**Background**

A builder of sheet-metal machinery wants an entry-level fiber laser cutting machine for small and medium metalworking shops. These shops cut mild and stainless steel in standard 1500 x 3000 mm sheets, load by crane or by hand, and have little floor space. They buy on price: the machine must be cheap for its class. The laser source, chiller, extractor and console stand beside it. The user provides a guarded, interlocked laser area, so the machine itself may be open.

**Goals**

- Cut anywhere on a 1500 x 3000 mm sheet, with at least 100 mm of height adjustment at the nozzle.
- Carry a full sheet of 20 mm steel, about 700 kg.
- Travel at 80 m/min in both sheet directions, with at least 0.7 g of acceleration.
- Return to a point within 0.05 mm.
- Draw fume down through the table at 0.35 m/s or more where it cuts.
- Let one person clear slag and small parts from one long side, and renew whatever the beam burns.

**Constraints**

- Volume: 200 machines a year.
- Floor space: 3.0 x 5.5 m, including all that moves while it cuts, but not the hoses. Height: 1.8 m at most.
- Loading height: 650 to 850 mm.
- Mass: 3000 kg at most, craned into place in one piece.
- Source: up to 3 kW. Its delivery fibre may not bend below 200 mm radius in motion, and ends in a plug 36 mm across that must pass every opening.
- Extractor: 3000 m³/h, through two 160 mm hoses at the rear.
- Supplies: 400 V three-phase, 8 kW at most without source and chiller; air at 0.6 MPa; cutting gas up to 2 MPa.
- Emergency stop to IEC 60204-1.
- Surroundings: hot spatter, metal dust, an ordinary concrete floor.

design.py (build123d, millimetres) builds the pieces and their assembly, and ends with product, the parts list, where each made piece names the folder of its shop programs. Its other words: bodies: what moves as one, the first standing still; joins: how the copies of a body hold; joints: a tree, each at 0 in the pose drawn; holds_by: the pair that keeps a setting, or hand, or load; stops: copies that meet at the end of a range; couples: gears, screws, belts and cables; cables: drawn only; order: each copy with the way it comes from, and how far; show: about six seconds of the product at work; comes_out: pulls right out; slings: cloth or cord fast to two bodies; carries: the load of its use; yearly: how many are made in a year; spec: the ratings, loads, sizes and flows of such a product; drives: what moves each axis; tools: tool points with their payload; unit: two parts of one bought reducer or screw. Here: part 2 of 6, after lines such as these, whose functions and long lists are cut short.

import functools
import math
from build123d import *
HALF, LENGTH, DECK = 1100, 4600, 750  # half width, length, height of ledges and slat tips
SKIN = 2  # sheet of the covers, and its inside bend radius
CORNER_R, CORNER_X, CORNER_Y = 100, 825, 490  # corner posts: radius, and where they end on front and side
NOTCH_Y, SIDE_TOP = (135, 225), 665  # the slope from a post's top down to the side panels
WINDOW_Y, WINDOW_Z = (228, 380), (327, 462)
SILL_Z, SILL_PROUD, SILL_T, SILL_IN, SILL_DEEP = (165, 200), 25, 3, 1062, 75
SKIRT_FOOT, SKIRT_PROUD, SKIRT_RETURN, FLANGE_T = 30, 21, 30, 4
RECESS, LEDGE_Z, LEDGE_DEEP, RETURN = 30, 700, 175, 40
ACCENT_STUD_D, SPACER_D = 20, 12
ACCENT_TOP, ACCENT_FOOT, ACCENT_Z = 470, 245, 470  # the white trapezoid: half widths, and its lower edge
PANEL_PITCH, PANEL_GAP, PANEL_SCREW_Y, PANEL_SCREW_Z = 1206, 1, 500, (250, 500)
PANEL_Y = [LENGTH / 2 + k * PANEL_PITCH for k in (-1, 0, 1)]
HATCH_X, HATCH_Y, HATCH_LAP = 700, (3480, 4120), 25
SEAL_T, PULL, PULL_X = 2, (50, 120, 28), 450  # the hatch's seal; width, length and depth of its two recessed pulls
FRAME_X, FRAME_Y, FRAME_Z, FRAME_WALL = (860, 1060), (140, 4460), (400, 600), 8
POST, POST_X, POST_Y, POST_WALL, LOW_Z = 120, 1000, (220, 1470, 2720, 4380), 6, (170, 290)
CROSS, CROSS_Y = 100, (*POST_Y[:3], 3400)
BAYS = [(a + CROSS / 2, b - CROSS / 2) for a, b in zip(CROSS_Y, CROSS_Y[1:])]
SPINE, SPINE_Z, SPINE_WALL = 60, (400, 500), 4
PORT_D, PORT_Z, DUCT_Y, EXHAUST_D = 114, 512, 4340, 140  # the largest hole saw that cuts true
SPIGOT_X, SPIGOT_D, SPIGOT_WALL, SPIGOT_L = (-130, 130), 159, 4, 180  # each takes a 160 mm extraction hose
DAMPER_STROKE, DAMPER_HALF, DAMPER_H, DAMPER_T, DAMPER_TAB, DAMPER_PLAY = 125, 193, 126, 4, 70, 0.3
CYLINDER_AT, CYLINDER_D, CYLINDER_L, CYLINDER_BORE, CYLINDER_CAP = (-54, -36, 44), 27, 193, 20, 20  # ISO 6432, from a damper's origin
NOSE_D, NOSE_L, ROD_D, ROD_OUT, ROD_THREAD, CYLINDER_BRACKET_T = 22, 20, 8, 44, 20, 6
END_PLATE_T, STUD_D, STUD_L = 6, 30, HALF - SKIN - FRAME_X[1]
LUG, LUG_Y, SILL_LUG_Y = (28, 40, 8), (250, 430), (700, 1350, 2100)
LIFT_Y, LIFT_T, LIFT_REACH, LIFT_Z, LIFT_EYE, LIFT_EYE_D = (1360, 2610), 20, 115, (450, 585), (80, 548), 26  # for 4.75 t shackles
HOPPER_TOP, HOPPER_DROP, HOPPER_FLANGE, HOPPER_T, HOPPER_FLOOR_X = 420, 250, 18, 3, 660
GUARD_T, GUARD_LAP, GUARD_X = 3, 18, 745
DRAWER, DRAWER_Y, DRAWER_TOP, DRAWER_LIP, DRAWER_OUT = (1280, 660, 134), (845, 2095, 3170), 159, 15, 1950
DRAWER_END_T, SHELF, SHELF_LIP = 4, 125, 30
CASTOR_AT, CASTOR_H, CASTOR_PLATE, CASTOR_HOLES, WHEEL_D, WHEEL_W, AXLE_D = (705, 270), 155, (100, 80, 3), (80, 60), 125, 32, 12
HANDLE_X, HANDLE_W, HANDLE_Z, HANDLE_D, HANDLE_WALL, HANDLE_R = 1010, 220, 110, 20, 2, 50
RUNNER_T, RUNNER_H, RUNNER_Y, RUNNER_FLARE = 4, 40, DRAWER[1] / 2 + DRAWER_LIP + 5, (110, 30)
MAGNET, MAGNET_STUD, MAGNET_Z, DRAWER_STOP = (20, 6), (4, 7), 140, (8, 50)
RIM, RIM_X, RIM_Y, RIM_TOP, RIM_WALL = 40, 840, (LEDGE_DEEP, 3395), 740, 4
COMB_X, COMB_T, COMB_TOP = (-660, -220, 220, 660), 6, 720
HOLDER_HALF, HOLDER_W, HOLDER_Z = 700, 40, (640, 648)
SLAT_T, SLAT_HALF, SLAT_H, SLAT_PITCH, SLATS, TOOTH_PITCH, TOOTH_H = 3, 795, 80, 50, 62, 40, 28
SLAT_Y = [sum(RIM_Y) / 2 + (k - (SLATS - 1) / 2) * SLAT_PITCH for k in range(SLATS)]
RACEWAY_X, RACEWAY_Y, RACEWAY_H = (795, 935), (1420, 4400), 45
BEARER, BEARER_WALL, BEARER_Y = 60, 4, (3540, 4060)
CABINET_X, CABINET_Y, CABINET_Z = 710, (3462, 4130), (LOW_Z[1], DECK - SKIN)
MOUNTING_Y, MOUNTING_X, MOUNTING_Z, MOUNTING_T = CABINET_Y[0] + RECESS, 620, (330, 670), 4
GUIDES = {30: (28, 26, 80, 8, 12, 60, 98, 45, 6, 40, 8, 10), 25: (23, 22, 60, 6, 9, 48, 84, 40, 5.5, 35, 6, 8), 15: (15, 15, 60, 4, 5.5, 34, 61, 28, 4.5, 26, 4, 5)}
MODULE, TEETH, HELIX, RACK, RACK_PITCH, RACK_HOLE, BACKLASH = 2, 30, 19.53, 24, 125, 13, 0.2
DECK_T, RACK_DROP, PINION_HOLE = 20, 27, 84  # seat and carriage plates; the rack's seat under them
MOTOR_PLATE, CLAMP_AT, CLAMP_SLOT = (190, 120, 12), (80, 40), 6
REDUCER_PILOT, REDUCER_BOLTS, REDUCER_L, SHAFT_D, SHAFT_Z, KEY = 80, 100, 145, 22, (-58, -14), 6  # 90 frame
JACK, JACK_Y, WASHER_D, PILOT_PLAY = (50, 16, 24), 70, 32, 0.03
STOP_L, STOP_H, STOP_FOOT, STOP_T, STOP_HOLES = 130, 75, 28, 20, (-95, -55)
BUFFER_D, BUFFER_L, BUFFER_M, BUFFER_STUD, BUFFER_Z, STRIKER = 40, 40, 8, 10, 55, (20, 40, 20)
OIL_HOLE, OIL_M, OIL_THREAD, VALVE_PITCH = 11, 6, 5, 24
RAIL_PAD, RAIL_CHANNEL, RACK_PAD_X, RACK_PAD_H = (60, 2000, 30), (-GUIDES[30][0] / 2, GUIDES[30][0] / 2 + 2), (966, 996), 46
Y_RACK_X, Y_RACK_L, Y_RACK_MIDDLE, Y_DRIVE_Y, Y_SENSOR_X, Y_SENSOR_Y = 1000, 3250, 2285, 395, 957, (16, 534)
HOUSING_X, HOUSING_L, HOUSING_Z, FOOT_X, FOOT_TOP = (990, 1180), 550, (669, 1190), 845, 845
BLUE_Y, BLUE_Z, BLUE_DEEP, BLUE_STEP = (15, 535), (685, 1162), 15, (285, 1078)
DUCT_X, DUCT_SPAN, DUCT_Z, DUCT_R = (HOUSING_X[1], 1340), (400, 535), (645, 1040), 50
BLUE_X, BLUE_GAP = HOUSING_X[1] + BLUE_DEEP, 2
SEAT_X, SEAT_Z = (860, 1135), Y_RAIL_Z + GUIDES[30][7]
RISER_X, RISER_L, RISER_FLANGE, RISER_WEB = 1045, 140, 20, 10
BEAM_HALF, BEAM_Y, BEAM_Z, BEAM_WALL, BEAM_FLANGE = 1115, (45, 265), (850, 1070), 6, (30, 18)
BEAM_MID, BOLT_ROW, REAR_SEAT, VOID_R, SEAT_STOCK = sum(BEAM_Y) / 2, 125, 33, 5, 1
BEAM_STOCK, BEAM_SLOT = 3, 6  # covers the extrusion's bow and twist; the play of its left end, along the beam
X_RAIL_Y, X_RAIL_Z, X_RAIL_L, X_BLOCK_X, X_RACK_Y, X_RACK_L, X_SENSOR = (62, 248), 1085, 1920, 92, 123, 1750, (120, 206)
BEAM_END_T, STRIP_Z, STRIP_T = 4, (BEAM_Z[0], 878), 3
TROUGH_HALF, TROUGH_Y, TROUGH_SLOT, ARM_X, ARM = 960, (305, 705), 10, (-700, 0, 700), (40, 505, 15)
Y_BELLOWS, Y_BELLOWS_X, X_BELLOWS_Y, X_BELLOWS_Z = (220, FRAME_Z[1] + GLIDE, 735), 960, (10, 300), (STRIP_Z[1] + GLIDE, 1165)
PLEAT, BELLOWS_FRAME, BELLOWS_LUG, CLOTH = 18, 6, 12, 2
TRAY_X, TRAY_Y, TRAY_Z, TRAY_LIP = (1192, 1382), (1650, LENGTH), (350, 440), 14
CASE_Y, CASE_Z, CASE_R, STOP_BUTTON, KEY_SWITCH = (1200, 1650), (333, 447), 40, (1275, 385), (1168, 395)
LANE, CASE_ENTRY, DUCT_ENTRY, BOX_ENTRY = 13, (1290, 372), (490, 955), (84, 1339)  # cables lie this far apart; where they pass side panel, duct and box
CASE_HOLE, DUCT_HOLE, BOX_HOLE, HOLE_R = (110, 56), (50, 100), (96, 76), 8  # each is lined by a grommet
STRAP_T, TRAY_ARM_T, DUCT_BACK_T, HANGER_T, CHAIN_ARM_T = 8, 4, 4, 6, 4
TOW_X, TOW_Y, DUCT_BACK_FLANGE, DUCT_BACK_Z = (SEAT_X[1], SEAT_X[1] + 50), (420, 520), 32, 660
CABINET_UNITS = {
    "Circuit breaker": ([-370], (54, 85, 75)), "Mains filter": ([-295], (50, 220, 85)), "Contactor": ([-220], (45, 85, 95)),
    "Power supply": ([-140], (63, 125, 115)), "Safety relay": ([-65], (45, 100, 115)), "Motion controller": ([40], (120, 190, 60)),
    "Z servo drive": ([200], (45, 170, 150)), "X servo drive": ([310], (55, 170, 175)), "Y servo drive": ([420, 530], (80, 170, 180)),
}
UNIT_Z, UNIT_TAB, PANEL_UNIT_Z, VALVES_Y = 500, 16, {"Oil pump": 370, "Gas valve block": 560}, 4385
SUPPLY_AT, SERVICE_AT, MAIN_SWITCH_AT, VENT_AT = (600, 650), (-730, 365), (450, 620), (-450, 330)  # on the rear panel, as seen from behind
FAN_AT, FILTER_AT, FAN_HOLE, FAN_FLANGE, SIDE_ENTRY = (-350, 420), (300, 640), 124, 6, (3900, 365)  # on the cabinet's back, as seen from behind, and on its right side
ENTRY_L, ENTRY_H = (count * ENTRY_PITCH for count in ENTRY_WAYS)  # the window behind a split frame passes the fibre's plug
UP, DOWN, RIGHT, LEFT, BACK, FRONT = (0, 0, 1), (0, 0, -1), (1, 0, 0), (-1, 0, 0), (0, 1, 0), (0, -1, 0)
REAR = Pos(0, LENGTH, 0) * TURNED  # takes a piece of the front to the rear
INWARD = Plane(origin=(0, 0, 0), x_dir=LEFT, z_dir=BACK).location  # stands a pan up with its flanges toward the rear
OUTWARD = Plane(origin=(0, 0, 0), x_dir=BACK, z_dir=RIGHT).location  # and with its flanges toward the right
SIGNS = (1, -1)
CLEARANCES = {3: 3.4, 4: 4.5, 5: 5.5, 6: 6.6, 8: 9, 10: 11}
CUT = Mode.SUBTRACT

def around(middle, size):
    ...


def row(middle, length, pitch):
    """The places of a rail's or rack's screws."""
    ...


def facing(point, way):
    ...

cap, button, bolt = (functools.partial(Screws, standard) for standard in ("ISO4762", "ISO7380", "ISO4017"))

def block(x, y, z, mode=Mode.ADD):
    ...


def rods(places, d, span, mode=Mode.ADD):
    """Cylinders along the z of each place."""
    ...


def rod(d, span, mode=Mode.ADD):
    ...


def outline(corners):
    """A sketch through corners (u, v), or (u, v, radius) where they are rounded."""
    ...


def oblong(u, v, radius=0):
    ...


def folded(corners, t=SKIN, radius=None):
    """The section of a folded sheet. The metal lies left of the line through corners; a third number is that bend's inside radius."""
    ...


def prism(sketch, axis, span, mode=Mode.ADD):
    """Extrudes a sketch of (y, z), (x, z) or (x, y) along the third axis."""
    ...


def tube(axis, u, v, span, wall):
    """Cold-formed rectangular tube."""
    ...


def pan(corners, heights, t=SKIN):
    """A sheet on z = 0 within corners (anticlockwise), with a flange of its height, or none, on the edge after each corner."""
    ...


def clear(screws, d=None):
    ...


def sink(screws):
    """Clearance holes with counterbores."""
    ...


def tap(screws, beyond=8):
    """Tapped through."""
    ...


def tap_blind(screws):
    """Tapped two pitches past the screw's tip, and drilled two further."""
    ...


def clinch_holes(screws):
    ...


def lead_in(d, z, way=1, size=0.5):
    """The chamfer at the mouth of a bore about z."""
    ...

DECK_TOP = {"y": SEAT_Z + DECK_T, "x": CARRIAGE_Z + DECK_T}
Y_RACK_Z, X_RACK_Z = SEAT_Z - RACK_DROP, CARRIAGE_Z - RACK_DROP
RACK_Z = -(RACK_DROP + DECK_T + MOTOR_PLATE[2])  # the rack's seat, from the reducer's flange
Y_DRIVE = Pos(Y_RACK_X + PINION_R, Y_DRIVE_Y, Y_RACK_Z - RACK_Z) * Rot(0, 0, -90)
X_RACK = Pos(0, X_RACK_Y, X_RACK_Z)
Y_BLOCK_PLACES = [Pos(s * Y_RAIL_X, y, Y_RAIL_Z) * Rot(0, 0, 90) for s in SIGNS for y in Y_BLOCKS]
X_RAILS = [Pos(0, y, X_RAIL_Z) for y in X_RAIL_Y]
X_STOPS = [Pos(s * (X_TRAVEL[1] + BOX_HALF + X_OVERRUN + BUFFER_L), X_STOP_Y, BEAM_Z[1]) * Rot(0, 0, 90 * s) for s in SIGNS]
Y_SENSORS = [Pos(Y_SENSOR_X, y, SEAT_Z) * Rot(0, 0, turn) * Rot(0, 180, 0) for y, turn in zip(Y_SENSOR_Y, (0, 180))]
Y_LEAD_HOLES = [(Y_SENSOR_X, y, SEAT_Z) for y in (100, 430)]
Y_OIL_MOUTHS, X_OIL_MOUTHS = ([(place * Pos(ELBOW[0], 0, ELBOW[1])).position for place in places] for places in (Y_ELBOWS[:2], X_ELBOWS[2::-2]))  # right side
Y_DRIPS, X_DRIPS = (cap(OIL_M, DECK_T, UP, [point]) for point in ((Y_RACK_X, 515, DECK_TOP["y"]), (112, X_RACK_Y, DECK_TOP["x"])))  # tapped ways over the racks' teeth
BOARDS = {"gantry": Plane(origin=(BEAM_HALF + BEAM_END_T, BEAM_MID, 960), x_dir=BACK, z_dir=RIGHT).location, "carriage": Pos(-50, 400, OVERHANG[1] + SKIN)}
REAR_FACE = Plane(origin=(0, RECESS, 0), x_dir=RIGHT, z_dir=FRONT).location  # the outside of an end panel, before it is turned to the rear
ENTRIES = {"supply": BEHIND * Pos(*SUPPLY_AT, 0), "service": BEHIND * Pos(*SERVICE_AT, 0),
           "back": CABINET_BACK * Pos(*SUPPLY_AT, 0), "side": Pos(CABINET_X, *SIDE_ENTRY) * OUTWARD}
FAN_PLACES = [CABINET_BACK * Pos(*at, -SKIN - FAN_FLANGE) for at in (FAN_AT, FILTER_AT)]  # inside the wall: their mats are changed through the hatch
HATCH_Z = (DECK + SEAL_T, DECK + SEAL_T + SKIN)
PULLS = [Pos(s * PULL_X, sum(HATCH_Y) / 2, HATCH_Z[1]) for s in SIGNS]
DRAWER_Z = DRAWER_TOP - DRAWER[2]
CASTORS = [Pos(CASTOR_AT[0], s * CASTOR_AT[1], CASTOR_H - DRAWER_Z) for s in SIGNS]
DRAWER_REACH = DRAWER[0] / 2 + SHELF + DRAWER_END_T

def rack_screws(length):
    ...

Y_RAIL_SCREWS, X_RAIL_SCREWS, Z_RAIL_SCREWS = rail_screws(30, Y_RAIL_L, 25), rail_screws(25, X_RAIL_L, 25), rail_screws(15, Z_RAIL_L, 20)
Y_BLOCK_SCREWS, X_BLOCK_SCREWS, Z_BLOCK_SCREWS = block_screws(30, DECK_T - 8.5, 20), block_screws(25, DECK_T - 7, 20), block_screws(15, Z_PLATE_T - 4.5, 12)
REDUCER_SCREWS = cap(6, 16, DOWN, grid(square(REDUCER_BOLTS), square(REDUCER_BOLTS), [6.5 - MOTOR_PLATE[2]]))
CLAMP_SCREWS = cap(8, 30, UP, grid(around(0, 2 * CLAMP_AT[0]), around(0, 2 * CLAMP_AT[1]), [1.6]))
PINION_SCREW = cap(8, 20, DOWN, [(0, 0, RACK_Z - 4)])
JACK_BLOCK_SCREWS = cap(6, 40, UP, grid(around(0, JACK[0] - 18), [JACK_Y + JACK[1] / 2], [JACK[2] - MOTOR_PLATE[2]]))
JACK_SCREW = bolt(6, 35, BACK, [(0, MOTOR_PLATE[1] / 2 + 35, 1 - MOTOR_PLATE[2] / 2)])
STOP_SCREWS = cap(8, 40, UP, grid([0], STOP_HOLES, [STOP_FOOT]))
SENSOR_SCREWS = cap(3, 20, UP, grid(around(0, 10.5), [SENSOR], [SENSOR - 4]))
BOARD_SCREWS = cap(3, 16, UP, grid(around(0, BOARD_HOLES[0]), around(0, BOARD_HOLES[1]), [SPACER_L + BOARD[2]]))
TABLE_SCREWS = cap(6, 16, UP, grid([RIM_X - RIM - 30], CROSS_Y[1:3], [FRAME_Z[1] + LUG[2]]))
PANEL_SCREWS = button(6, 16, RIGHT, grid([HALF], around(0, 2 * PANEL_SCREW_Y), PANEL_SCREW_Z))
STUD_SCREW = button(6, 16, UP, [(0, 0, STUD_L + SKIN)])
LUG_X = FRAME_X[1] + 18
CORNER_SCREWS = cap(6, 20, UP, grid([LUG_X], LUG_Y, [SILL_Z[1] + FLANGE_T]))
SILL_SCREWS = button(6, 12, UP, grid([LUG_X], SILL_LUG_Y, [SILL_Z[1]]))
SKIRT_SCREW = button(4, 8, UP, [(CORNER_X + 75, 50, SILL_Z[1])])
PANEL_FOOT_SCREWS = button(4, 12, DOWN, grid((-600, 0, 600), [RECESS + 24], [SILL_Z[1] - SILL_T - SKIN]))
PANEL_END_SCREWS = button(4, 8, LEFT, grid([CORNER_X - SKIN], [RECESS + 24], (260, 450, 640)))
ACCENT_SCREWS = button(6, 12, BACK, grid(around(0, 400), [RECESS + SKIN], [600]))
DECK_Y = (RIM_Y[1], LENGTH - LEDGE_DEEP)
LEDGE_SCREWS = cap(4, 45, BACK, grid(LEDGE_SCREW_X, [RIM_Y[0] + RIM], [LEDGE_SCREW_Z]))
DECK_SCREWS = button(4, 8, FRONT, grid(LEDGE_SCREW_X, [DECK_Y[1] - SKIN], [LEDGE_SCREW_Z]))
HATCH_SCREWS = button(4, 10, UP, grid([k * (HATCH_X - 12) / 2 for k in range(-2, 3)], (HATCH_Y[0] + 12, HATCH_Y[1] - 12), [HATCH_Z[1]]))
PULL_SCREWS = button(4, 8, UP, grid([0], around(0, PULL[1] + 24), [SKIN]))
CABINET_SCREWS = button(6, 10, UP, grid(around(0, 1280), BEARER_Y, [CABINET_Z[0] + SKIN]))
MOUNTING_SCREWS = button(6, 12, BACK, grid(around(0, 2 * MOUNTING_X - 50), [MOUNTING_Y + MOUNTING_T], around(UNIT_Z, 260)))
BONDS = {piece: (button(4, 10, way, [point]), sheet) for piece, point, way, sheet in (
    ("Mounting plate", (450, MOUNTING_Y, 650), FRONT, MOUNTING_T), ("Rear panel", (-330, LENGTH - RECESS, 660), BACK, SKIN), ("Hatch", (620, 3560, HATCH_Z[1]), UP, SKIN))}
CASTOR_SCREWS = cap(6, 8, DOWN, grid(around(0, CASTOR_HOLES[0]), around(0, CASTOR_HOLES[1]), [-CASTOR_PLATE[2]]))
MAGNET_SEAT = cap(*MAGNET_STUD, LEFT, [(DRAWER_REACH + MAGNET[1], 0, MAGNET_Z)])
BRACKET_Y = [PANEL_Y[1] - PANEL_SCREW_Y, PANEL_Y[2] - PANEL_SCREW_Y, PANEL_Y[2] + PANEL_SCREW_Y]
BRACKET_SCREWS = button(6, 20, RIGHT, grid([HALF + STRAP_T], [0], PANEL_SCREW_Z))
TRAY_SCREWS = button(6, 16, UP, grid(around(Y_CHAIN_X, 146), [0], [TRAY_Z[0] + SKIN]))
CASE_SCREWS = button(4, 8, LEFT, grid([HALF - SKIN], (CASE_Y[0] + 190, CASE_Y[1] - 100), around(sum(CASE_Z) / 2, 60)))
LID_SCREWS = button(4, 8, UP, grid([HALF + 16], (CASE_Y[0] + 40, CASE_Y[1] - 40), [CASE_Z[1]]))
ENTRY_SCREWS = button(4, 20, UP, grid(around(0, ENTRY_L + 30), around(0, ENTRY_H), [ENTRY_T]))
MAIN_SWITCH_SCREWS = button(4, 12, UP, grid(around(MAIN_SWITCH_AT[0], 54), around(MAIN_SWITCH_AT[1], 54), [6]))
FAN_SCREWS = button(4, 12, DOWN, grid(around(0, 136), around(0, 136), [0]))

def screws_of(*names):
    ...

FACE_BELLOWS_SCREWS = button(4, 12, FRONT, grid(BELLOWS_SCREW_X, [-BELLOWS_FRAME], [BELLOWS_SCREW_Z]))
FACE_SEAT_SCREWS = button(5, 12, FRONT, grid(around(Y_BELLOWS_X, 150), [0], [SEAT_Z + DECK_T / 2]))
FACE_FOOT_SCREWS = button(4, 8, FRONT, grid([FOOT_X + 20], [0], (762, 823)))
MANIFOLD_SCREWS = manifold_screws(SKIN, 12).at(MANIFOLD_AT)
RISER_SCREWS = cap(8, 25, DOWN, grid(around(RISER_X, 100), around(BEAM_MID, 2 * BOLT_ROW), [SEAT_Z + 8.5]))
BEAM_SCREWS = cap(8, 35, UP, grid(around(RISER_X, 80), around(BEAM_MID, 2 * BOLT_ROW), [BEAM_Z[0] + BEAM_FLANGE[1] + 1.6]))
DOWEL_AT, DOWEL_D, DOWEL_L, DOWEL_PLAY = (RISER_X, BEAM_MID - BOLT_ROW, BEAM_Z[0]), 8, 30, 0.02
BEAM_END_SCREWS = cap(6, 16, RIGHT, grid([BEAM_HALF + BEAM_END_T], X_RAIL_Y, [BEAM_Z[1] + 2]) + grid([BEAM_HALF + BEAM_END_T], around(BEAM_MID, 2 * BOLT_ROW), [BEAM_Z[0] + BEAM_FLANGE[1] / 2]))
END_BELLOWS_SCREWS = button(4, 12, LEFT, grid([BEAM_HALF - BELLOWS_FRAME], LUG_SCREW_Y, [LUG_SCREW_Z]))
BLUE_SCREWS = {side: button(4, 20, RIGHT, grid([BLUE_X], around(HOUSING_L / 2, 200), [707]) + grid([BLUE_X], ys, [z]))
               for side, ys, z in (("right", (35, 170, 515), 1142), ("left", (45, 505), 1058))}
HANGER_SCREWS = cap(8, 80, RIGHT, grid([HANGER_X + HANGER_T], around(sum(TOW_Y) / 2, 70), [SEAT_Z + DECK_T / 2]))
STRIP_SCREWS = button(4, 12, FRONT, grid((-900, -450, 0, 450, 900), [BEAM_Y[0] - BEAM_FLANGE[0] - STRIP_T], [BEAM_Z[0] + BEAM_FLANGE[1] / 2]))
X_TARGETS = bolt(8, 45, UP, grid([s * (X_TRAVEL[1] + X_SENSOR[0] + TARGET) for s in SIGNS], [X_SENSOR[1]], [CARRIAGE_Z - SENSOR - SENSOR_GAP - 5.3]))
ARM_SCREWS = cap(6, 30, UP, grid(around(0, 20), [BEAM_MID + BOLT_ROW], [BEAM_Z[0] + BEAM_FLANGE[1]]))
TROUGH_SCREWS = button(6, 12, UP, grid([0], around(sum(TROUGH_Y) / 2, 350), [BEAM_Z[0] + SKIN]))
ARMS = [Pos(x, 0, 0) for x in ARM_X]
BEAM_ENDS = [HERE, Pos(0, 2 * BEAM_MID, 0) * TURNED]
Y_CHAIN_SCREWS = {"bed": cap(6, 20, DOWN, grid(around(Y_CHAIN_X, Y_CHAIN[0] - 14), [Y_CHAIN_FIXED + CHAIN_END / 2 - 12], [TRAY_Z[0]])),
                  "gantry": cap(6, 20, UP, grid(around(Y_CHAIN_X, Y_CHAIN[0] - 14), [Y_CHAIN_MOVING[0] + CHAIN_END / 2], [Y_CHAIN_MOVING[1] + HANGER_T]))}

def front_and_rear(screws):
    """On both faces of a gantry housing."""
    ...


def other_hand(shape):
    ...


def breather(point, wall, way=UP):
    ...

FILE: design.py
def make_rack_pad():
    """Its origin lies under the rack's pitch line."""
    with BuildPart() as part:
        span = around(0, Y_RACK_L / 2)
        block([x - Y_RACK_X for x in RACK_PAD_X], span, (0, RACK_PAD_H))
        block((MODULE - RACK, 0), span, (Y_RACK_Z - FRAME_Z[1], RACK_PAD_H), CUT)
        tap_blind(rack_screws(Y_RACK_L / 2).at(Pos(0, 0, Y_RACK_Z - FRAME_Z[1]) * Rot(0, 0, -90)))
    return part.part


def make_stud():
    with BuildPart() as part:
        rod(STUD_D, (0, STUD_L))
        tap_blind(STUD_SCREW)
    return part.part


def make_sill_lug():
    with BuildPart() as part:
        block((0, LUG[0]), around(0, LUG[1]), (-LUG[2], 0))
        rods([(LUG_X - FRAME_X[1], 0, 0)], SILL_SCREWS.m, (0, -LUG[2]), CUT)
    return part.part


def make_lifting_lug():
    """The machine hangs by four of them from a spreader, with the gantry at the front and the slats above them lifted out."""
    with BuildPart() as part:
        low, top = LIFT_Z
        prism(outline([(0, low), (0, top), (-LIFT_REACH, top, 30), (-LIFT_REACH, LIFT_EYE[1] - 28, 30)]), "y", around(0, LIFT_T))
        rods([facing((-LIFT_EYE[0], 0, LIFT_EYE[1]), BACK)], LIFT_EYE_D, around(0, LIFT_T), CUT)
    return part.part


def make_bearer():
    """Two of them carry the cabinet."""
    with BuildPart() as part:
        tube("x", around(0, BEARER), (LOW_Z[1] - BEARER, LOW_Z[1]), around(0, 2 * POST_X - POST), BEARER_WALL)
        breather((0, 0, LOW_Z[1] - BEARER), BEARER_WALL)
        tap(CABINET_SCREWS.at(Pos(0, -BEARER_Y[0], 0)))
    return part.part


def hopper_plate(length):
    """Its flange lies on a tube at y = 0; the slope runs down toward +y at 45 degrees, and is mitred at both ends."""
    half, start, run = length / 2 - HOPPER_T - 2, 3.5, HOPPER_DROP * math.sqrt(2)
    with BuildPart() as part:
        prism(folded([(0, HOPPER_FLANGE), (0, 0), (HOPPER_DROP, -HOPPER_DROP)], HOPPER_T), "x", around(0, 2 * half))
        for s in SIGNS:
            mitre = outline([(s * half, start), (s * (half - HOPPER_DROP), start + run), (s * half, start + run)])
            extrude(Rot(-45, 0, 0) * mitre, 2 * HOPPER_T, both=True, mode=CUT)
    return part.part


def make_hopper_end():
    return hopper_plate(FRAME_X[0] - SPINE / 2)


def make_hopper_side():
    return hopper_plate(BAYS[0][1] - BAYS[0][0])


def make_short_hopper_side():
    return hopper_plate(BAYS[2][1] - BAYS[2][0])


def hopper_floor(k):
    """Shuts a bay's two hoppers on to the drawer under them, but for a gap of 9 mm."""
    with BuildPart() as part:
        inset, (a, b), span = HOPPER_DROP + 5, BAYS[k], (LOW_Z[0] - SKIN, LOW_Z[0])
        block(around(0, 2 * HOPPER_FLOOR_X), around(0, 2 * RUNNER_Y), span)
        for s in SIGNS:
            prism(oblong(sorted((s * (SPINE / 2 + inset), s * (FRAME_X[0] - inset))), (a + inset - DRAWER_Y[k], b - inset - DRAWER_Y[k]), 5), "z", span, CUT)
    return part.part


def make_hopper_floor():
    return hopper_floor(0)


def make_short_hopper_floor():
    return hopper_floor(2)


def guard(axis, width, top, wall, length, slots=()):
    """A ridge that lies loose on the two corners of a tube. It takes beam and slag, and is changed with the slats."""
    corner, reach = 1.5 * wall, width / 2 + GUARD_LAP
    ridge = top + width / 2 - (2 - math.sqrt(2)) * corner
    with BuildPart() as part:
        prism(folded([(-reach, ridge - reach), (0, ridge), (reach, ridge - reach)], GUARD_T), axis, around(0, length))
        for at in slots:
            foot = 2 * (top - GUARD_T - 1) - ridge
            prism(outline([(0, foot), (reach, foot + reach), (0, foot + 2 * reach), (-reach, foot + reach)]), axis, around(at, COMB_T + 2), CUT)
    return part.part


def make_cross_guard():
    return guard("x", CROSS, FRAME_Z[1], POST_WALL, 2 * GUARD_X, COMB_X)


def make_spine_guard():
    return guard("y", SPINE, SPINE_Z[1], SPINE_WALL, BAYS[0][1] - BAYS[0][0] - 6)


def make_short_spine_guard():
    return guard("y", SPINE, SPINE_Z[1], SPINE_WALL, BAYS[2][1] - BAYS[2][0] - 6)


def fork(width, span):
    """A slot about the cylinder's axis, open upward."""
    x, _, z = CYLINDER_AT
    block(around(x, width), span, (z, z + DAMPER_H / 2), CUT)
    rods([facing((x, 0, z), BACK)], width, span, CUT)


def make_damper():
    """Shut, it covers both ports of a hopper, and the suction draws it on to the tube."""
    with BuildPart() as part:
        end = -DAMPER_HALF - DAMPER_T
        prism(folded([(-DAMPER_TAB, end), (-DAMPER_PLAY, end), (-DAMPER_PLAY, DAMPER_HALF)], DAMPER_T), "z", around(0, DAMPER_H))
        rods([facing((0, 0, 0), LEFT)], PORT_D, (0, 2 * DAMPER_T), CUT)
        fork(CLEARANCES[ROD_D], (end, -DAMPER_HALF))
    return part.part


def make_cylinder_bracket():
    """Fits round the side tube's corner, reaches over the damper, and leaves room to take it out. The table's rim shields the cylinder."""
    with BuildPart() as part:
        (x, y, z), neck, top = CYLINDER_AT, DAMPER_H / 2 + 2, FRAME_Z[1] - PORT_Z - 1
        span, out, near, low, back = (y - CYLINDER_BRACKET_T, y), x - NOSE_D, x / 2, z - NOSE_D, x + NOSE_D / 2 + 2
        prism(outline([(4, neck), (4, top), (back, top), (back, z + 12), (out, z + 12), (out, low, 10), (near, low, 10), (near, neck, 4)]), "y", span)
        prism(oblong((0, FRAME_X[1] - FRAME_X[0]), [v - PORT_Z for v in FRAME_Z], 1.5 * FRAME_WALL), "y", span, CUT)
        fork(NOSE_D + 0.5, span)
    return part.part


def make_runner():
    """Two of them under the low tubes steer a drawer home; the mouth, on the left, is flared."""
    with BuildPart() as part:
        mouth = POST / 2 - POST_X
        prism(folded([(mouth - RUNNER_FLARE[0], RUNNER_Y + RUNNER_FLARE[1]), (mouth, RUNNER_Y), (POST_X, RUNNER_Y)], RUNNER_T), "z", around(0, RUNNER_H))
    return part.part


def make_drawer_stop():
    with BuildPart() as part:
        x = DRAWER_REACH + MAGNET[1]
        block((x, x + DRAWER_STOP[0]), around(0, 2 * RUNNER_Y), (LOW_Z[0] - DRAWER_STOP[1], LOW_Z[0]))
        tap(MAGNET_SEAT)
    return part.part


def make_raceway():
    """One of its two lengths."""
    with BuildPart() as part:
        (a, b), z = RACEWAY_X, LOW_Z[1]
        prism(folded([(a, z + RACEWAY_H), (a, z), (b, z), (b, z + RACEWAY_H)]), "y", (RACEWAY_Y[0], sum(RACEWAY_Y) / 2))
    return part.part


def make_drawer():
    """A cart on four castors: it catches slag and small parts under two hoppers, and rolls out to the left."""
    length, width, depth = DRAWER
    with BuildPart() as part:
        half = width / 2
        prism(folded([(-half - DRAWER_LIP, depth - SKIN), (-half, depth - SKIN), (-half, 0), (half, 0), (half, depth - SKIN), (half + DRAWER_LIP, depth - SKIN)]), "x", around(0, length))
    return part.part


def make_drawer_end():
    """Its shelf stands on two castors, and the shelf's lip meets the magnet."""
    with BuildPart() as part:
        x, half, shelf = DRAWER[0] / 2, DRAWER[1] / 2 - SKIN, CASTOR_H - DRAWER_Z
        prism(folded([(x, SKIN), (x, shelf), (x + SHELF, shelf), (x + SHELF, shelf - SHELF_LIP)], DRAWER_END_T), "y", around(0, 2 * half))
        for s in SIGNS:
            prism(outline([(s * half, SKIN), (s * (half - SKIN), SKIN), (s * half, 2 * SKIN)]), "x", (x - DRAWER_END_T, x), CUT)
        tap(CASTOR_SCREWS.at(*CASTORS))
    return part.part


def make_drawer_handle():
    with BuildPart() as part:
        (near, far), reach = around(0, HANDLE_W), DRAWER[0] / 2 - HANDLE_X
        with BuildLine() as way:
            FilletPolyline((0, near), (reach, near), (reach, far), (0, far), radius=HANDLE_R)
        with BuildSketch(Plane(origin=(0, near, 0), z_dir=LEFT)):
            Circle(HANDLE_D / 2)
            Circle(HANDLE_D / 2 - HANDLE_WALL, mode=CUT)
        sweep(path=way.line)
    return part.part


# ================================================================ slat table
def make_side_rim():
    with BuildPart() as part:
        tube("y", around(0, RIM), (FRAME_Z[1], RIM_TOP), around(0, RIM_Y[1] - RIM_Y[0] - 2 * RIM), RIM_WALL)
    return part.part


def end_rim():
    tube("x", around(0, RIM), (FRAME_Z[1], RIM_TOP), around(0, 2 * RIM_X), RIM_WALL)


def make_front_rim():
    with BuildPart() as part:
        end_rim()
        clear(LEDGE_SCREWS.at(Pos(0, -RIM / 2 - RIM_Y[0], 0)))
    return part.part


def make_rear_rim():
    with BuildPart() as part:
        end_rim()
    return part.part


def make_table_lug():
    with BuildPart() as part:
        block((-20, 30), around(0, LUG[1]), (0, LUG[2]))
        Hole(CLEARANCES[TABLE_SCREWS.m] / 2)
    return part.part


def make_comb_holder():
    """On the inside of an end rim."""
    with BuildPart() as part:
        block(around(0, 2 * HOLDER_HALF), (0, HOLDER_W), HOLDER_Z)
        for x in COMB_X:
            block(around(x, COMB_T + 0.5), (HOLDER_W / 2, HOLDER_W), HOLDER_Z, CUT)
    return part.part


def make_comb():
    """Stands on the cross tubes and hangs in the holders' slots, and lifts out when it is burnt."""
    with BuildPart() as part:
        half, slot = (RIM_Y[1] - RIM_Y[0]) / 2 - RIM - 0.5, SLAT_T + 0.5
        teeth = [(y - sum(RIM_Y) / 2 + s * slot / 2, z) for y in SLAT_Y[::-1] for s, z in ((1, COMB_TOP), (1, DECK - SLAT_H), (-1, DECK - SLAT_H), (-1, COMB_TOP))]
        end = [(half - HOLDER_W / 2, FRAME_Z[1]), (half - HOLDER_W / 2, HOLDER_Z[1]), (half, HOLDER_Z[1]), (half, COMB_TOP)]
        prism(outline([*end, *teeth, *[(-y, z) for y, z in end[::-1]]]), "x", around(0, COMB_T))
    return part.part


def make_slat():
    with BuildPart() as part:
        tips, land = row(0, 2 * SLAT_HALF - TOOTH_PITCH, TOOTH_PITCH)[::-1], 1
        teeth = [corner for x in tips for corner in ((x + TOOTH_PITCH / 2, -TOOTH_H), (x + land, 0), (x - land, 0))]
        last = (tips[-1] - TOOTH_PITCH / 2, -TOOTH_H)
        prism(outline([(-SLAT_HALF, -SLAT_H), (SLAT_HALF, -SLAT_H), (SLAT_HALF, -TOOTH_H), *teeth, last, (-SLAT_HALF, -TOOTH_H)]), "y", around(0, SLAT_T))
    return part.part


# ================================================================ covers of the bed, drawn at the right front
@functools.cache
def make_corner_post():
    with BuildPart() as part:
        prism(folded([(CORNER_X, SILL_DEEP), (CORNER_X, 0), (HALF, 0, CORNER_R - SKIN), (HALF, CORNER_Y)]), "z", (SILL_Z[1], DECK))
        prism(outline([(NOTCH_Y[0], DECK), (NOTCH_Y[1], SIDE_TOP), (CORNER_Y, SIDE_TOP), (CORNER_Y, DECK)]), "x", (HALF - SKIN, HALF), CUT)
        clinch_holes(PANEL_END_SCREWS)
    return part.part


def make_left_corner_post():
    return other_hand(make_corner_post())


def make_window_post():
    with BuildPart() as part:
        add(make_corner_post())
        prism(oblong(WINDOW_Y, WINDOW_Z, 3), "x", (HALF - SKIN, HALF), CUT)
    return part.part


def make_post_cap():
    with BuildPart() as part:
        a, b = CORNER_X + SKIN, HALF - SKIN
        prism(outline([(a, SKIN, SKIN), (b, SKIN, CORNER_R - SKIN), (b, NOTCH_Y[0]), (a, NOTCH_Y[0])]), "z", around(0, SKIN))
    return part.part


def make_post_foot():
    """Welded inside a post."""
    with BuildPart() as part:
        block((SILL_IN, HALF - SKIN), around(0, LUG_Y[1] - LUG_Y[0] + 50), (0, FLANGE_T))
        clear(CORNER_SCREWS.at(Pos(0, -sum(LUG_Y) / 2, -SILL_Z[1])))
    return part.part


def make_end_sill():
    """The flat top of the blue band round one end."""
    with BuildPart() as part:
        out = SILL_PROUD - SILL_T
        half = [(HALF + out, -out, CORNER_R + out), (HALF + out, CORNER_Y), (SILL_IN, CORNER_Y), (SILL_IN, SILL_DEEP, 30)]
        prism(outline([*half, *[(-c[0], *c[1:]) for c in half[::-1]]]), "z", (SILL_Z[1] - SILL_T, SILL_Z[1]))
        for screws in (CORNER_SCREWS.both(), SKIRT_SCREW.both(), PANEL_FOOT_SCREWS):
            clear(screws)
    return part.part


def make_end_band():
    with BuildPart() as part:
        x, r = HALF + SILL_PROUD, CORNER_R + SILL_PROUD - SILL_T
        prism(folded([(-x, CORNER_Y), (-x, -SILL_PROUD, r), (x, -SILL_PROUD, r), (x, CORNER_Y)], SILL_T), "z", SILL_Z)
    return part.part


def make_side_band():
    with BuildPart() as part:
        x = HALF + SILL_PROUD
        prism(folded([(x, SILL_Z[0]), (x, SILL_Z[1]), (SILL_IN, SILL_Z[1])], SILL_T), "y", (CORNER_Y + PANEL_GAP, LENGTH / 2 - PANEL_GAP / 2))
        clear(SILL_SCREWS)
    return part.part


def make_left_side_band():
    return other_hand(make_side_band())


SKIRT_Z = (SKIRT_FOOT, SILL_Z[1] - SILL_T)


def make_corner_skirt():
    with BuildPart() as part:
        x = HALF + SKIRT_PROUD
        prism(folded([(CORNER_X + PANEL_GAP, -SKIRT_PROUD), (x, -SKIRT_PROUD, CORNER_R + SKIRT_PROUD - SKIN), (x, CORNER_Y), (x - SKIRT_RETURN, CORNER_Y)]), "z", around(0, SKIRT_Z[1] - SKIRT_Z[0]))
    return part.part


def make_skirt_flange():
    with BuildPart() as part:
        out, a, b = SKIRT_PROUD - SKIN, CORNER_X + 5, CORNER_Y - 10
        prism(outline([(a, -out), (HALF + out, -out, CORNER_R + out), (HALF + out, b), (SILL_IN, b), (SILL_IN, SILL_DEEP, 30), (a, SILL_DEEP)]), "z", around(0, FLANGE_T))
        lowered = Pos(0, 0, FLANGE_T / 2 - SKIRT_Z[1])
        clear(CORNER_SCREWS.at(lowered))
        tap(SKIRT_SCREW.at(lowered))
    return part.part


def make_end_skirt():
    with BuildPart() as part:
        prism(folded([(SILL_DEEP, SKIRT_Z[1]), (-SKIRT_PROUD, SKIRT_Z[1]), (-SKIRT_PROUD, SKIRT_Z[0]), (0, SKIRT_Z[0])]), "x", around(0, 2 * CORNER_X))
        clear(PANEL_FOOT_SCREWS)
    return part.part


def end_panel():
    with BuildPart() as part:
        add(Pos(0, RECESS, 0) * INWARD * pan([(-CORNER_X, SILL_Z[1]), (CORNER_X, SILL_Z[1]), (CORNER_X, LEDGE_Z), (-CORNER_X, LEDGE_Z)], [RETURN] * 4))
        clear(PANEL_END_SCREWS.both())
        clinch_holes(PANEL_FOOT_SCREWS)
    return part.part


def make_front_panel():
    with BuildPart() as part:
        add(end_panel())
        clear(ACCENT_SCREWS)
    return part.part


def entry_window(place):
    extrude(place * oblong(around(0, ENTRY_L + 6), around(0, ENTRY_H + 6), 4), SKIN, dir=-place.z_axis.direction, mode=CUT)
    clinch_holes(ENTRY_SCREWS.at(place))


def make_rear_panel():
    """With the ways for the exhaust, the supplies and the cooling air. The gas valves and the oil pump hang outside it."""
    with BuildPart() as part:
        add(end_panel())
        for (x, z), d in (*[((x, sum(FRAME_Z) / 2), SPIGOT_D + 5) for x in SPIGOT_X], (MAIN_SWITCH_AT, 52)):
            rods([REAR_FACE * Pos(x, z, 0)], d, (0, -SKIN), CUT)
        for z in row(VENT_AT[1], 144, 18):
            prism(oblong(around(VENT_AT[0], 200), around(z, 8), 3), "y", (RECESS, RECESS + SKIN), CUT)
        for entry in ("supply", "service"):
            entry_window(REAR * ENTRIES[entry])
        clinch_holes(MAIN_SWITCH_SCREWS.at(REAR_FACE))
        clinch_holes(screws_of(*PANEL_UNIT_Z).at(REAR))
        clear(BONDS["Rear panel"][0].at(REAR))
    return part.part


def make_ledge():
    with BuildPart() as part:
        prism(folded([(LEDGE_DEEP, LEDGE_Z), (LEDGE_DEEP, DECK), (0, DECK), (0, LEDGE_Z), (RECESS + 15, LEDGE_Z)]), "x", around(0, 2 * CORNER_X - PANEL_GAP))
        clinch_holes(LEDGE_SCREWS)
    return part.part


def make_accent():
    with BuildPart() as part:
        top = LEDGE_Z - PANEL_GAP
        add(INWARD * pan([(-ACCENT_FOOT, ACCENT_Z), (ACCENT_FOOT, ACCENT_Z), (ACCENT_TOP, top), (-ACCENT_TOP, top)], [RECESS, RECESS, 0, RECESS]))
    return part.part


def make_accent_stud():
    with BuildPart() as part:
        rod(ACCENT_STUD_D, (0, RECESS - SKIN))
        tap_blind(button(6, ACCENT_SCREWS.length, UP, [(0, 0, RECESS)]))
    return part.part


def make_side_panel():
    with BuildPart() as part:
        prism(folded([(HALF - 15, SILL_Z[1]), (HALF, SILL_Z[1]), (HALF, SIDE_TOP), (HALF - 22, SIDE_TOP)]), "y", around(0, PANEL_PITCH - PANEL_GAP))
        clear(PANEL_SCREWS, 8)
    return part.part


def entry_hole(span, y):
    prism(oblong(around(y, CASE_HOLE[0]), around(CASE_ENTRY[1], CASE_HOLE[1]), HOLE_R), "x", span, CUT)


def make_cable_panel():
    """The side panel behind the blue case."""
    with BuildPart() as part:
        add(make_side_panel())
        entry_hole((HALF - SKIN, HALF), CASE_ENTRY[0] - PANEL_Y[0])
        clear(CASE_SCREWS.at(Pos(0, -PANEL_Y[0], 0)))
    return part.part


def hatch_opening(span):
    prism(oblong(around(0, 2 * (HATCH_X - HATCH_LAP)), (HATCH_Y[0] + HATCH_LAP, HATCH_Y[1] - HATCH_LAP), 10), "z", span, CUT)


def make_rear_deck():
    """It is the cabinet's roof."""
    with BuildPart() as part:
        x, (a, b) = CORNER_X + 15, DECK_Y
        add(Pos(0, 0, DECK) * Rot(0, 180, 0) * pan([(-x, a), (x, a), (x, b), (-x, b)], [DECK - LEDGE_Z] * 4))
        hatch_opening((DECK - SKIN, DECK))
        clear(DECK_SCREWS)
        clinch_holes(HATCH_SCREWS)
    return part.part


def make_hatch():
    with BuildPart() as part:
        prism(oblong(around(0, 2 * HATCH_X), HATCH_Y, 10), "z", HATCH_Z)
        for pull in PULLS:
            prism(oblong(around(pull.position.X, PULL[0] + 1), around(pull.position.Y, PULL[1] + 1), 8), "z", HATCH_Z, CUT)
        clinch_holes(PULL_SCREWS.at(*PULLS))
        clear(HATCH_SCREWS)
        clear(BONDS["Hatch"][0])
    return part.part

# ================================================================ cabinet: a tub, seam welded under the rear deck
def make_cabinet_shell():
    """Front, floor and back."""
    with BuildPart() as part:
        (a, b), (low, top) = CABINET_Y, CABINET_Z
        prism(folded([(a, top), (a, low), (b, low), (b, top)]), "x", around(0, 2 * CABINET_X))
        entry_window(ENTRIES["back"])
        rods(FAN_PLACES, FAN_HOLE, (FAN_FLANGE, FAN_FLANGE + SKIN), CUT)
        clinch_holes(FAN_SCREWS.at(*FAN_PLACES))
        clear(CABINET_SCREWS)
    return part.part


def cabinet_side(span):
    (a, b), (low, top) = CABINET_Y, CABINET_Z
    prism(outline([(a + SKIN, top), (a + SKIN, low + SKIN, SKIN), (b - SKIN, low + SKIN, SKIN), (b - SKIN, top)]), "x", span)


def make_left_cabinet_side():
    with BuildPart() as part:
        cabinet_side((-CABINET_X, SKIN - CABINET_X))
    return part.part


def make_right_cabinet_side():
    with BuildPart() as part:
        cabinet_side((CABINET_X - SKIN, CABINET_X))
        entry_window(ENTRIES["side"])
    return part.part


def make_mounting_plate():
    """Carries the electrics, and goes in through the hatch."""
    with BuildPart() as part:
        prism(oblong(around(0, 2 * MOUNTING_X), MOUNTING_Z, 10), "y", (MOUNTING_Y, MOUNTING_Y + MOUNTING_T))
        clear(MOUNTING_SCREWS)
        clear(BONDS["Mounting plate"][0])
        tap(screws_of(*CABINET_UNITS))
    return part.part


# ================================================================ chain tray
def tray(span):
    """The tray is butt welded from two lengths, and ground flush."""
    with BuildPart() as part:
        (a, b), (low, high) = TRAY_X, TRAY_Z
        prism(folded([(a - TRAY_LIP, high - SKIN), (a, high - SKIN), (a, low), (b, low), (b, high), (b - TRAY_LIP, high)]), "y", span)
        clear(TRAY_SCREWS.at(*[Pos(0, y, 0) for y in BRACKET_Y]))
        clear(Y_CHAIN_SCREWS["bed"])
    return part.part


def make_front_tray():
    return tray((TRAY_Y[0], sum(TRAY_Y) / 2))


def make_rear_tray():
    return tray((sum(TRAY_Y) / 2, TRAY_Y[1]))


def make_tray_bracket():
    """A strap on two of a side panel's screws, with an arm under the tray."""
    with BuildPart() as part:
        block((HALF, HALF + STRAP_T), around(0, 50), (PANEL_SCREW_Z[0] - 20, PANEL_SCREW_Z[1] + 20))
        clear(BRACKET_SCREWS)
    return part.part


def make_tray_arm():
    with BuildPart() as part:
        prism(folded([(24, TRAY_Z[0] - 28), (24, TRAY_Z[0]), (-24, TRAY_Z[0]), (-24, TRAY_Z[0] - 28)], TRAY_ARM_T), "x", (HALF + STRAP_T, TRAY_X[1]))
        clear(TRAY_SCREWS)
    return part.part


def make_case_base():
    """Floor and inner wall of the blue case, in which the cables turn into the tray."""
    with BuildPart() as part:
        top = CASE_Z[1] - SKIN
        prism(folded([(HALF + 28, top), (HALF, top), (HALF, CASE_Z[0]), (TRAY_X[1] - SKIN, CASE_Z[0])]), "y", (CASE_Y[0] + SKIN, CASE_Y[1]))
        x, y, r = TRAY_X[1] - SKIN, CASE_Y[0] + SKIN, CASE_R - SKIN
        block((x - r, x), (y, y + r), CASE_Z, CUT)
        rods([(x - r, y + r, CASE_Z[0])], 2 * r, (0, SKIN))
        entry_hole((HALF, HALF + SKIN), CASE_ENTRY[0])
        clinch_holes(CASE_SCREWS + LID_SCREWS)
    return part.part


def make_case_wall():
    with BuildPart() as part:
        prism(folded([(HALF, CASE_Y[0]), (TRAY_X[1], CASE_Y[0], CASE_R - SKIN), (TRAY_X[1], CASE_Y[1])]), "z", (CASE_Z[0], CASE_Z[1] - SKIN))
        rods([facing((x, CASE_Y[0], z), BACK) for x, z in (STOP_BUTTON, KEY_SWITCH)], 22.5, (0, SKIN), CUT)  # for 22 mm controls
    return part.part


def make_case_lid():
    with BuildPart() as part:
        prism(outline([(HALF, CASE_Y[0]), (TRAY_X[1], CASE_Y[0], CASE_R), (TRAY_X[1], CASE_Y[1]), (HALF, CASE_Y[1])]), "z", (CASE_Z[1] - SKIN, CASE_Z[1]))
        clear(LID_SCREWS)
    return part.part


# ================================================================ gantry: structure
def drive_seat(drive):
    """What a seat or the carriage needs under a drive."""
    rods([drive], PINION_HOLE, (0, RACK_Z), CUT)
    tap(CLAMP_SCREWS.at(drive))
    tap(JACK_BLOCK_SCREWS.at(drive))


def seat(right):
    with BuildPart() as part:
        block(SEAT_X, (SKIN, HOUSING_L - SKIN), (SEAT_Z, DECK_TOP["y"]))
        drive_seat(Y_DRIVE)
        sink(Y_BLOCK_SCREWS.at(*Y_BLOCK_PLACES[:2]))
        rods(Y_OIL_MOUTHS, OIL_HOLE, around(0, 2 * DECK_T), CUT)
        tap(Y_DRIPS)
        sink(RISER_SCREWS)
        tap_blind(front_and_rear(FACE_SEAT_SCREWS))
        if right:
            tap_blind(HANGER_SCREWS)
            tap_blind(SENSOR_SCREWS.at(*Y_SENSORS))
            rods(Y_LEAD_HOLES, 8.5, (0, DECK_T), CUT)
    return part.part


def make_right_seat():
    return seat(True)


def make_left_seat():
    return other_hand(seat(False))


def riser_section(stock=0):
    """The extrusion between a seat and the beam, with stock on its two faces."""
    (a, b), low, high, out = BEAM_Y, DECK_TOP["y"], BEAM_Z[0], BEAM_FLANGE[0]
    half = [(b + out, low - stock), (b + out, low + RISER_FLANGE), (b, low + RISER_FLANGE), (b, high - RISER_FLANGE), (b + out, high - RISER_FLANGE), (b + out, high + stock)]
    voids = [(u, (low + RISER_FLANGE, high - RISER_FLANGE)) for u in ((a + RISER_WEB, BEAM_MID - RISER_WEB / 2), (BEAM_MID + RISER_WEB / 2, b - RISER_WEB))]
    return half + [(a + b - y, z) for y, z in half[::-1]], voids


def make_riser():
    with BuildPart() as part:
        corners, voids = riser_section()
        prism(outline(corners), "x", around(0, RISER_L))
        for u, v in voids:
            prism(oblong(u, v, VOID_R), "x", around(0, RISER_L), CUT)
        centred = Pos(-RISER_X, 0, 0)
        tap(RISER_SCREWS.at(centred))
        tap(BEAM_SCREWS.at(centred))
        rods([centred * Pos(DOWEL_AT)], DOWEL_D - DOWEL_PLAY, (0, -RISER_FLANGE), CUT)  # the dowel is tight here, and slides in the beam
    return part.part


def beam_section(stock=0):
    """The beam's extrusion, with stock on its underside and on the seats of rails and rack. That on the rear seat is a foot, on which it lies upside down."""
    (a, b), (low, top), (out, flange) = BEAM_Y, BEAM_Z, BEAM_FLANGE
    rail, rack, seat_z, rack_z = X_RAIL_Y[0] + GUIDES[25][0] / 2, X_RACK_Y + MODULE - RACK, X_RAIL_Z + stock, X_RACK_Z + stock
    rear_z = X_RACK_Z + 4 if stock else seat_z
    corners = [(a - out, low - stock), (b + out, low - stock), (b + out, low + flange), (b, low + flange), (b, rear_z), (b - REAR_SEAT, rear_z), (b - REAR_SEAT, top),
               (X_RACK_Y - 4, top), (X_RACK_Y - 4, rack_z), (rack + stock, rack_z), (rack + stock, X_RACK_Z + 4), (rack - 8, X_RACK_Z + 4), (rack - 8, top),
               (rail + 8, top), (rail + 8, X_RAIL_Z + 4), (rail - stock, X_RAIL_Z + 4), (rail - stock, seat_z), (a, seat_z), (a, low + flange), (a - out, low + flange)]
    middle, rib = (low + top) / 2, 2.5
    voids = [(u, v) for u in ((a + BEAM_WALL, BEAM_MID - rib), (BEAM_MID + rib, b - BEAM_WALL)) for v in ((low + BEAM_WALL, middle - rib), (middle + rib, top - 10))]
    return corners, voids


# The right end is pinned and screwed in round holes. The left end has slots, which take up the gauge of the rails: place, width.
BEAM_SLOTS = [*[((-p.X, p.Y, BEAM_Z[0]), CLEARANCES[BEAM_SCREWS.m]) for p, _ in BEAM_SCREWS.seats], ((-RISER_X, *DOWEL_AT[1:]), DOWEL_D + DOWEL_PLAY)]


def make_beam():
    with BuildPart() as part:
        corners, voids = beam_section()
        prism(outline(corners), "x", around(0, 2 * BEAM_HALF))
        for u, v in voids:
            prism(oblong(u, v, VOID_R), "x", around(0, 2 * BEAM_HALF), CUT)
        for screws in (X_RAIL_SCREWS.at(*X_RAILS), rack_screws(X_RACK_L).at(X_RACK), BEAM_END_SCREWS.both(), STRIP_SCREWS.at(*BEAM_ENDS)):
            tap_blind(screws)
        tap(STOP_SCREWS.at(*X_STOPS))
        tap(X_TARGETS)
        clear(BEAM_SCREWS)
        clear(ARM_SCREWS.at(*ARMS))
        rods([DOWEL_AT], DOWEL_D + DOWEL_PLAY, (0, BEAM_FLANGE[1]), CUT)
        with BuildSketch(Plane.XY.offset(BEAM_Z[0])):
            for at, width in BEAM_SLOTS:
                with Locations(at[:2]):
                    SlotCenterToCenter(BEAM_SLOT, width)
        extrude(amount=BEAM_FLANGE[1], mode=CUT)
    return part.part


def make_beam_end_plate():
    """Anchors a bellows; the right one carries the gantry's terminal board."""
    with BuildPart() as part:
        prism(oblong(X_BELLOWS_Y, (BEAM_Z[0], X_BELLOWS_Z[1] + BELLOWS_LUG), 5), "x", (BEAM_HALF, BEAM_HALF + BEAM_END_T))
        clear(BEAM_END_SCREWS)
        tap(END_BELLOWS_SCREWS)
        tap(BOARD_SCREWS.at(BOARDS["gantry"]))
    return part.part


def make_trough_arm():
    with BuildPart() as part:
        block(around(0, ARM[0]), (TROUGH_Y[1] - ARM[1], TROUGH_Y[1]), (BEAM_Z[0] - ARM[2], BEAM_Z[0]))
        tap(ARM_SCREWS)
        tap(TROUGH_SCREWS)
    return part.part


def make_motor_plate():
    """Slides on its slots to set the mesh."""
    with BuildPart() as part:
        block(around(0, MOTOR_PLATE[0]), around(0, MOTOR_PLATE[1]), (-MOTOR_PLATE[2], 0))
        Hole((REDUCER_PILOT + PILOT_PLAY) / 2)
        lead_in(REDUCER_PILOT, 0)
        sink(REDUCER_SCREWS)
        with BuildSketch():
            with GridLocations(2 * CLAMP_AT[0], 2 * CLAMP_AT[1], 2, 2):
                SlotCenterToCenter(CLAMP_SLOT, CLEARANCES[8], rotation=90)
        extrude(amount=-MOTOR_PLATE[2], mode=CUT)
    return part.part


def make_jack_block():
    with BuildPart() as part:
        block(around(0, JACK[0]), (JACK_Y, JACK_Y + JACK[1]), (-MOTOR_PLATE[2], JACK[2] - MOTOR_PLATE[2]))
        clear(JACK_BLOCK_SCREWS)
        tap(JACK_SCREW)
    return part.part


def make_pinion_washer():
    with BuildPart() as part:
        rod(WASHER_D, (RACK_Z - 4, RACK_Z))
        clear(PINION_SCREW)
    return part.part


def make_stop():
    """Bears a buffer that is crushed to half its length."""
    with BuildPart() as part:
        prism(outline([(-STOP_L, 0), (0, 0), (0, STOP_H), (-22, STOP_H), (-42, STOP_FOOT, 6), (-STOP_L, STOP_FOOT)]), "x", around(0, STOP_T))
        clear(STOP_SCREWS)
        tap_blind(cap(BUFFER_M, BUFFER_STUD, BACK, [(0, 0, BUFFER_Z)]))
    return part.part


# ================================================================ gantry: covers, drawn at the right end
def make_housing_face():
    with BuildPart() as part:
        x, top = HOUSING_X[1] - SKIN, HOUSING_Z[1] - SKIN
        prism(outline([(FOOT_X, HOUSING_Z[0]), (x, HOUSING_Z[0]), (x, top, SKIN), (HOUSING_X[0], top), (HOUSING_X[0], FOOT_TOP), (FOOT_X, FOOT_TOP)]), "y", (0, SKIN))
        clear(FACE_SEAT_SCREWS)
        clear(FACE_FOOT_SCREWS)
        clinch_holes(FACE_BELLOWS_SCREWS)
    return part.part


def housing_hood(side, opening):
    x, (low, top) = HOUSING_X[1], HOUSING_Z
    prism(folded([(x, low), (x, top), (HOUSING_X[0], top)]), "y", (0, HOUSING_L))
    prism(oblong(opening, (730, 1035), 10), "x", (x - SKIN, x), CUT)  # service opening
    clinch_holes(BLUE_SCREWS[side])


def make_housing_hood():
    with BuildPart() as part:
        housing_hood("left", around(HOUSING_L / 2, 490))
    return part.part


def make_right_housing_hood():
    """Behind the duct it has a slot that is open below, so that it lifts off over the tow block and the cables."""
    with BuildPart() as part:
        housing_hood("right", (30, DUCT_SPAN[0] - 12))
        a, b, top = TOW_Y[0] - 5, TOW_Y[1] + 5, DUCT_ENTRY[1] + DUCT_HOLE[1] / 2 + 10
        prism(outline([(a, HOUSING_Z[0]), (b, HOUSING_Z[0]), (b, top, 10), (a, top, 10)]), "x", (HOUSING_X[1] - SKIN, HOUSING_X[1]), CUT)
    return part.part


def make_foot_cover():
    with BuildPart() as part:
        a, b, low = SKIN, HOUSING_L - SKIN, RIM_TOP + 4
        add(Pos(FOOT_X, 0, 0) * OUTWARD * pan([(a, low), (b, low), (b, FOOT_TOP), (a, FOOT_TOP)], [0, 32, 115, 32]))
        clinch_holes(front_and_rear(FACE_FOOT_SCREWS))
        clear(MANIFOLD_SCREWS)
    return part.part


def blue_panel(side, corners, heights):
    """Its corners count from the housing's rear face."""
    with BuildPart() as part:
        add(Pos(HOUSING_X[1], 0, 0) * OUTWARD * Pos(0, 0, BLUE_DEEP) * Rot(0, 180, 0) * Pos(-HOUSING_L, 0, 0) * pan(corners, heights))
        clear(BLUE_SCREWS[side])
    return part.part


def make_right_blue_panel():
    """It is cut out round the duct, and comes off by itself."""
    (a, b), (low, top), y, z = BLUE_Y, BLUE_Z, HOUSING_L - DUCT_SPAN[0] + BLUE_GAP, DUCT_Z[1] + BLUE_GAP
    return blue_panel("right", [(y, low), (b, low), (b, top), (a, top), (a, z), (y, z)], [BLUE_DEEP] * 4 + [0, 0])


def make_left_blue_panel():
    """Its top steps down behind the beam. Drawn at the right end, and turned round."""
    (a, b), (low, top), (y, z) = BLUE_Y, BLUE_Z, BLUE_STEP
    return blue_panel("left", [(a, low), (b, low), (b, z), (y, z), (y, top), (a, top)], [BLUE_DEEP, BLUE_DEEP, 0, 0, BLUE_DEEP, BLUE_DEEP])


def make_panel_boss():
    with BuildPart() as part:
        rod(SPACER_D, (0, BLUE_DEEP - SKIN))
        Hole(CLEARANCES[BLUE_SCREWS["right"].m] / 2)
    return part.part
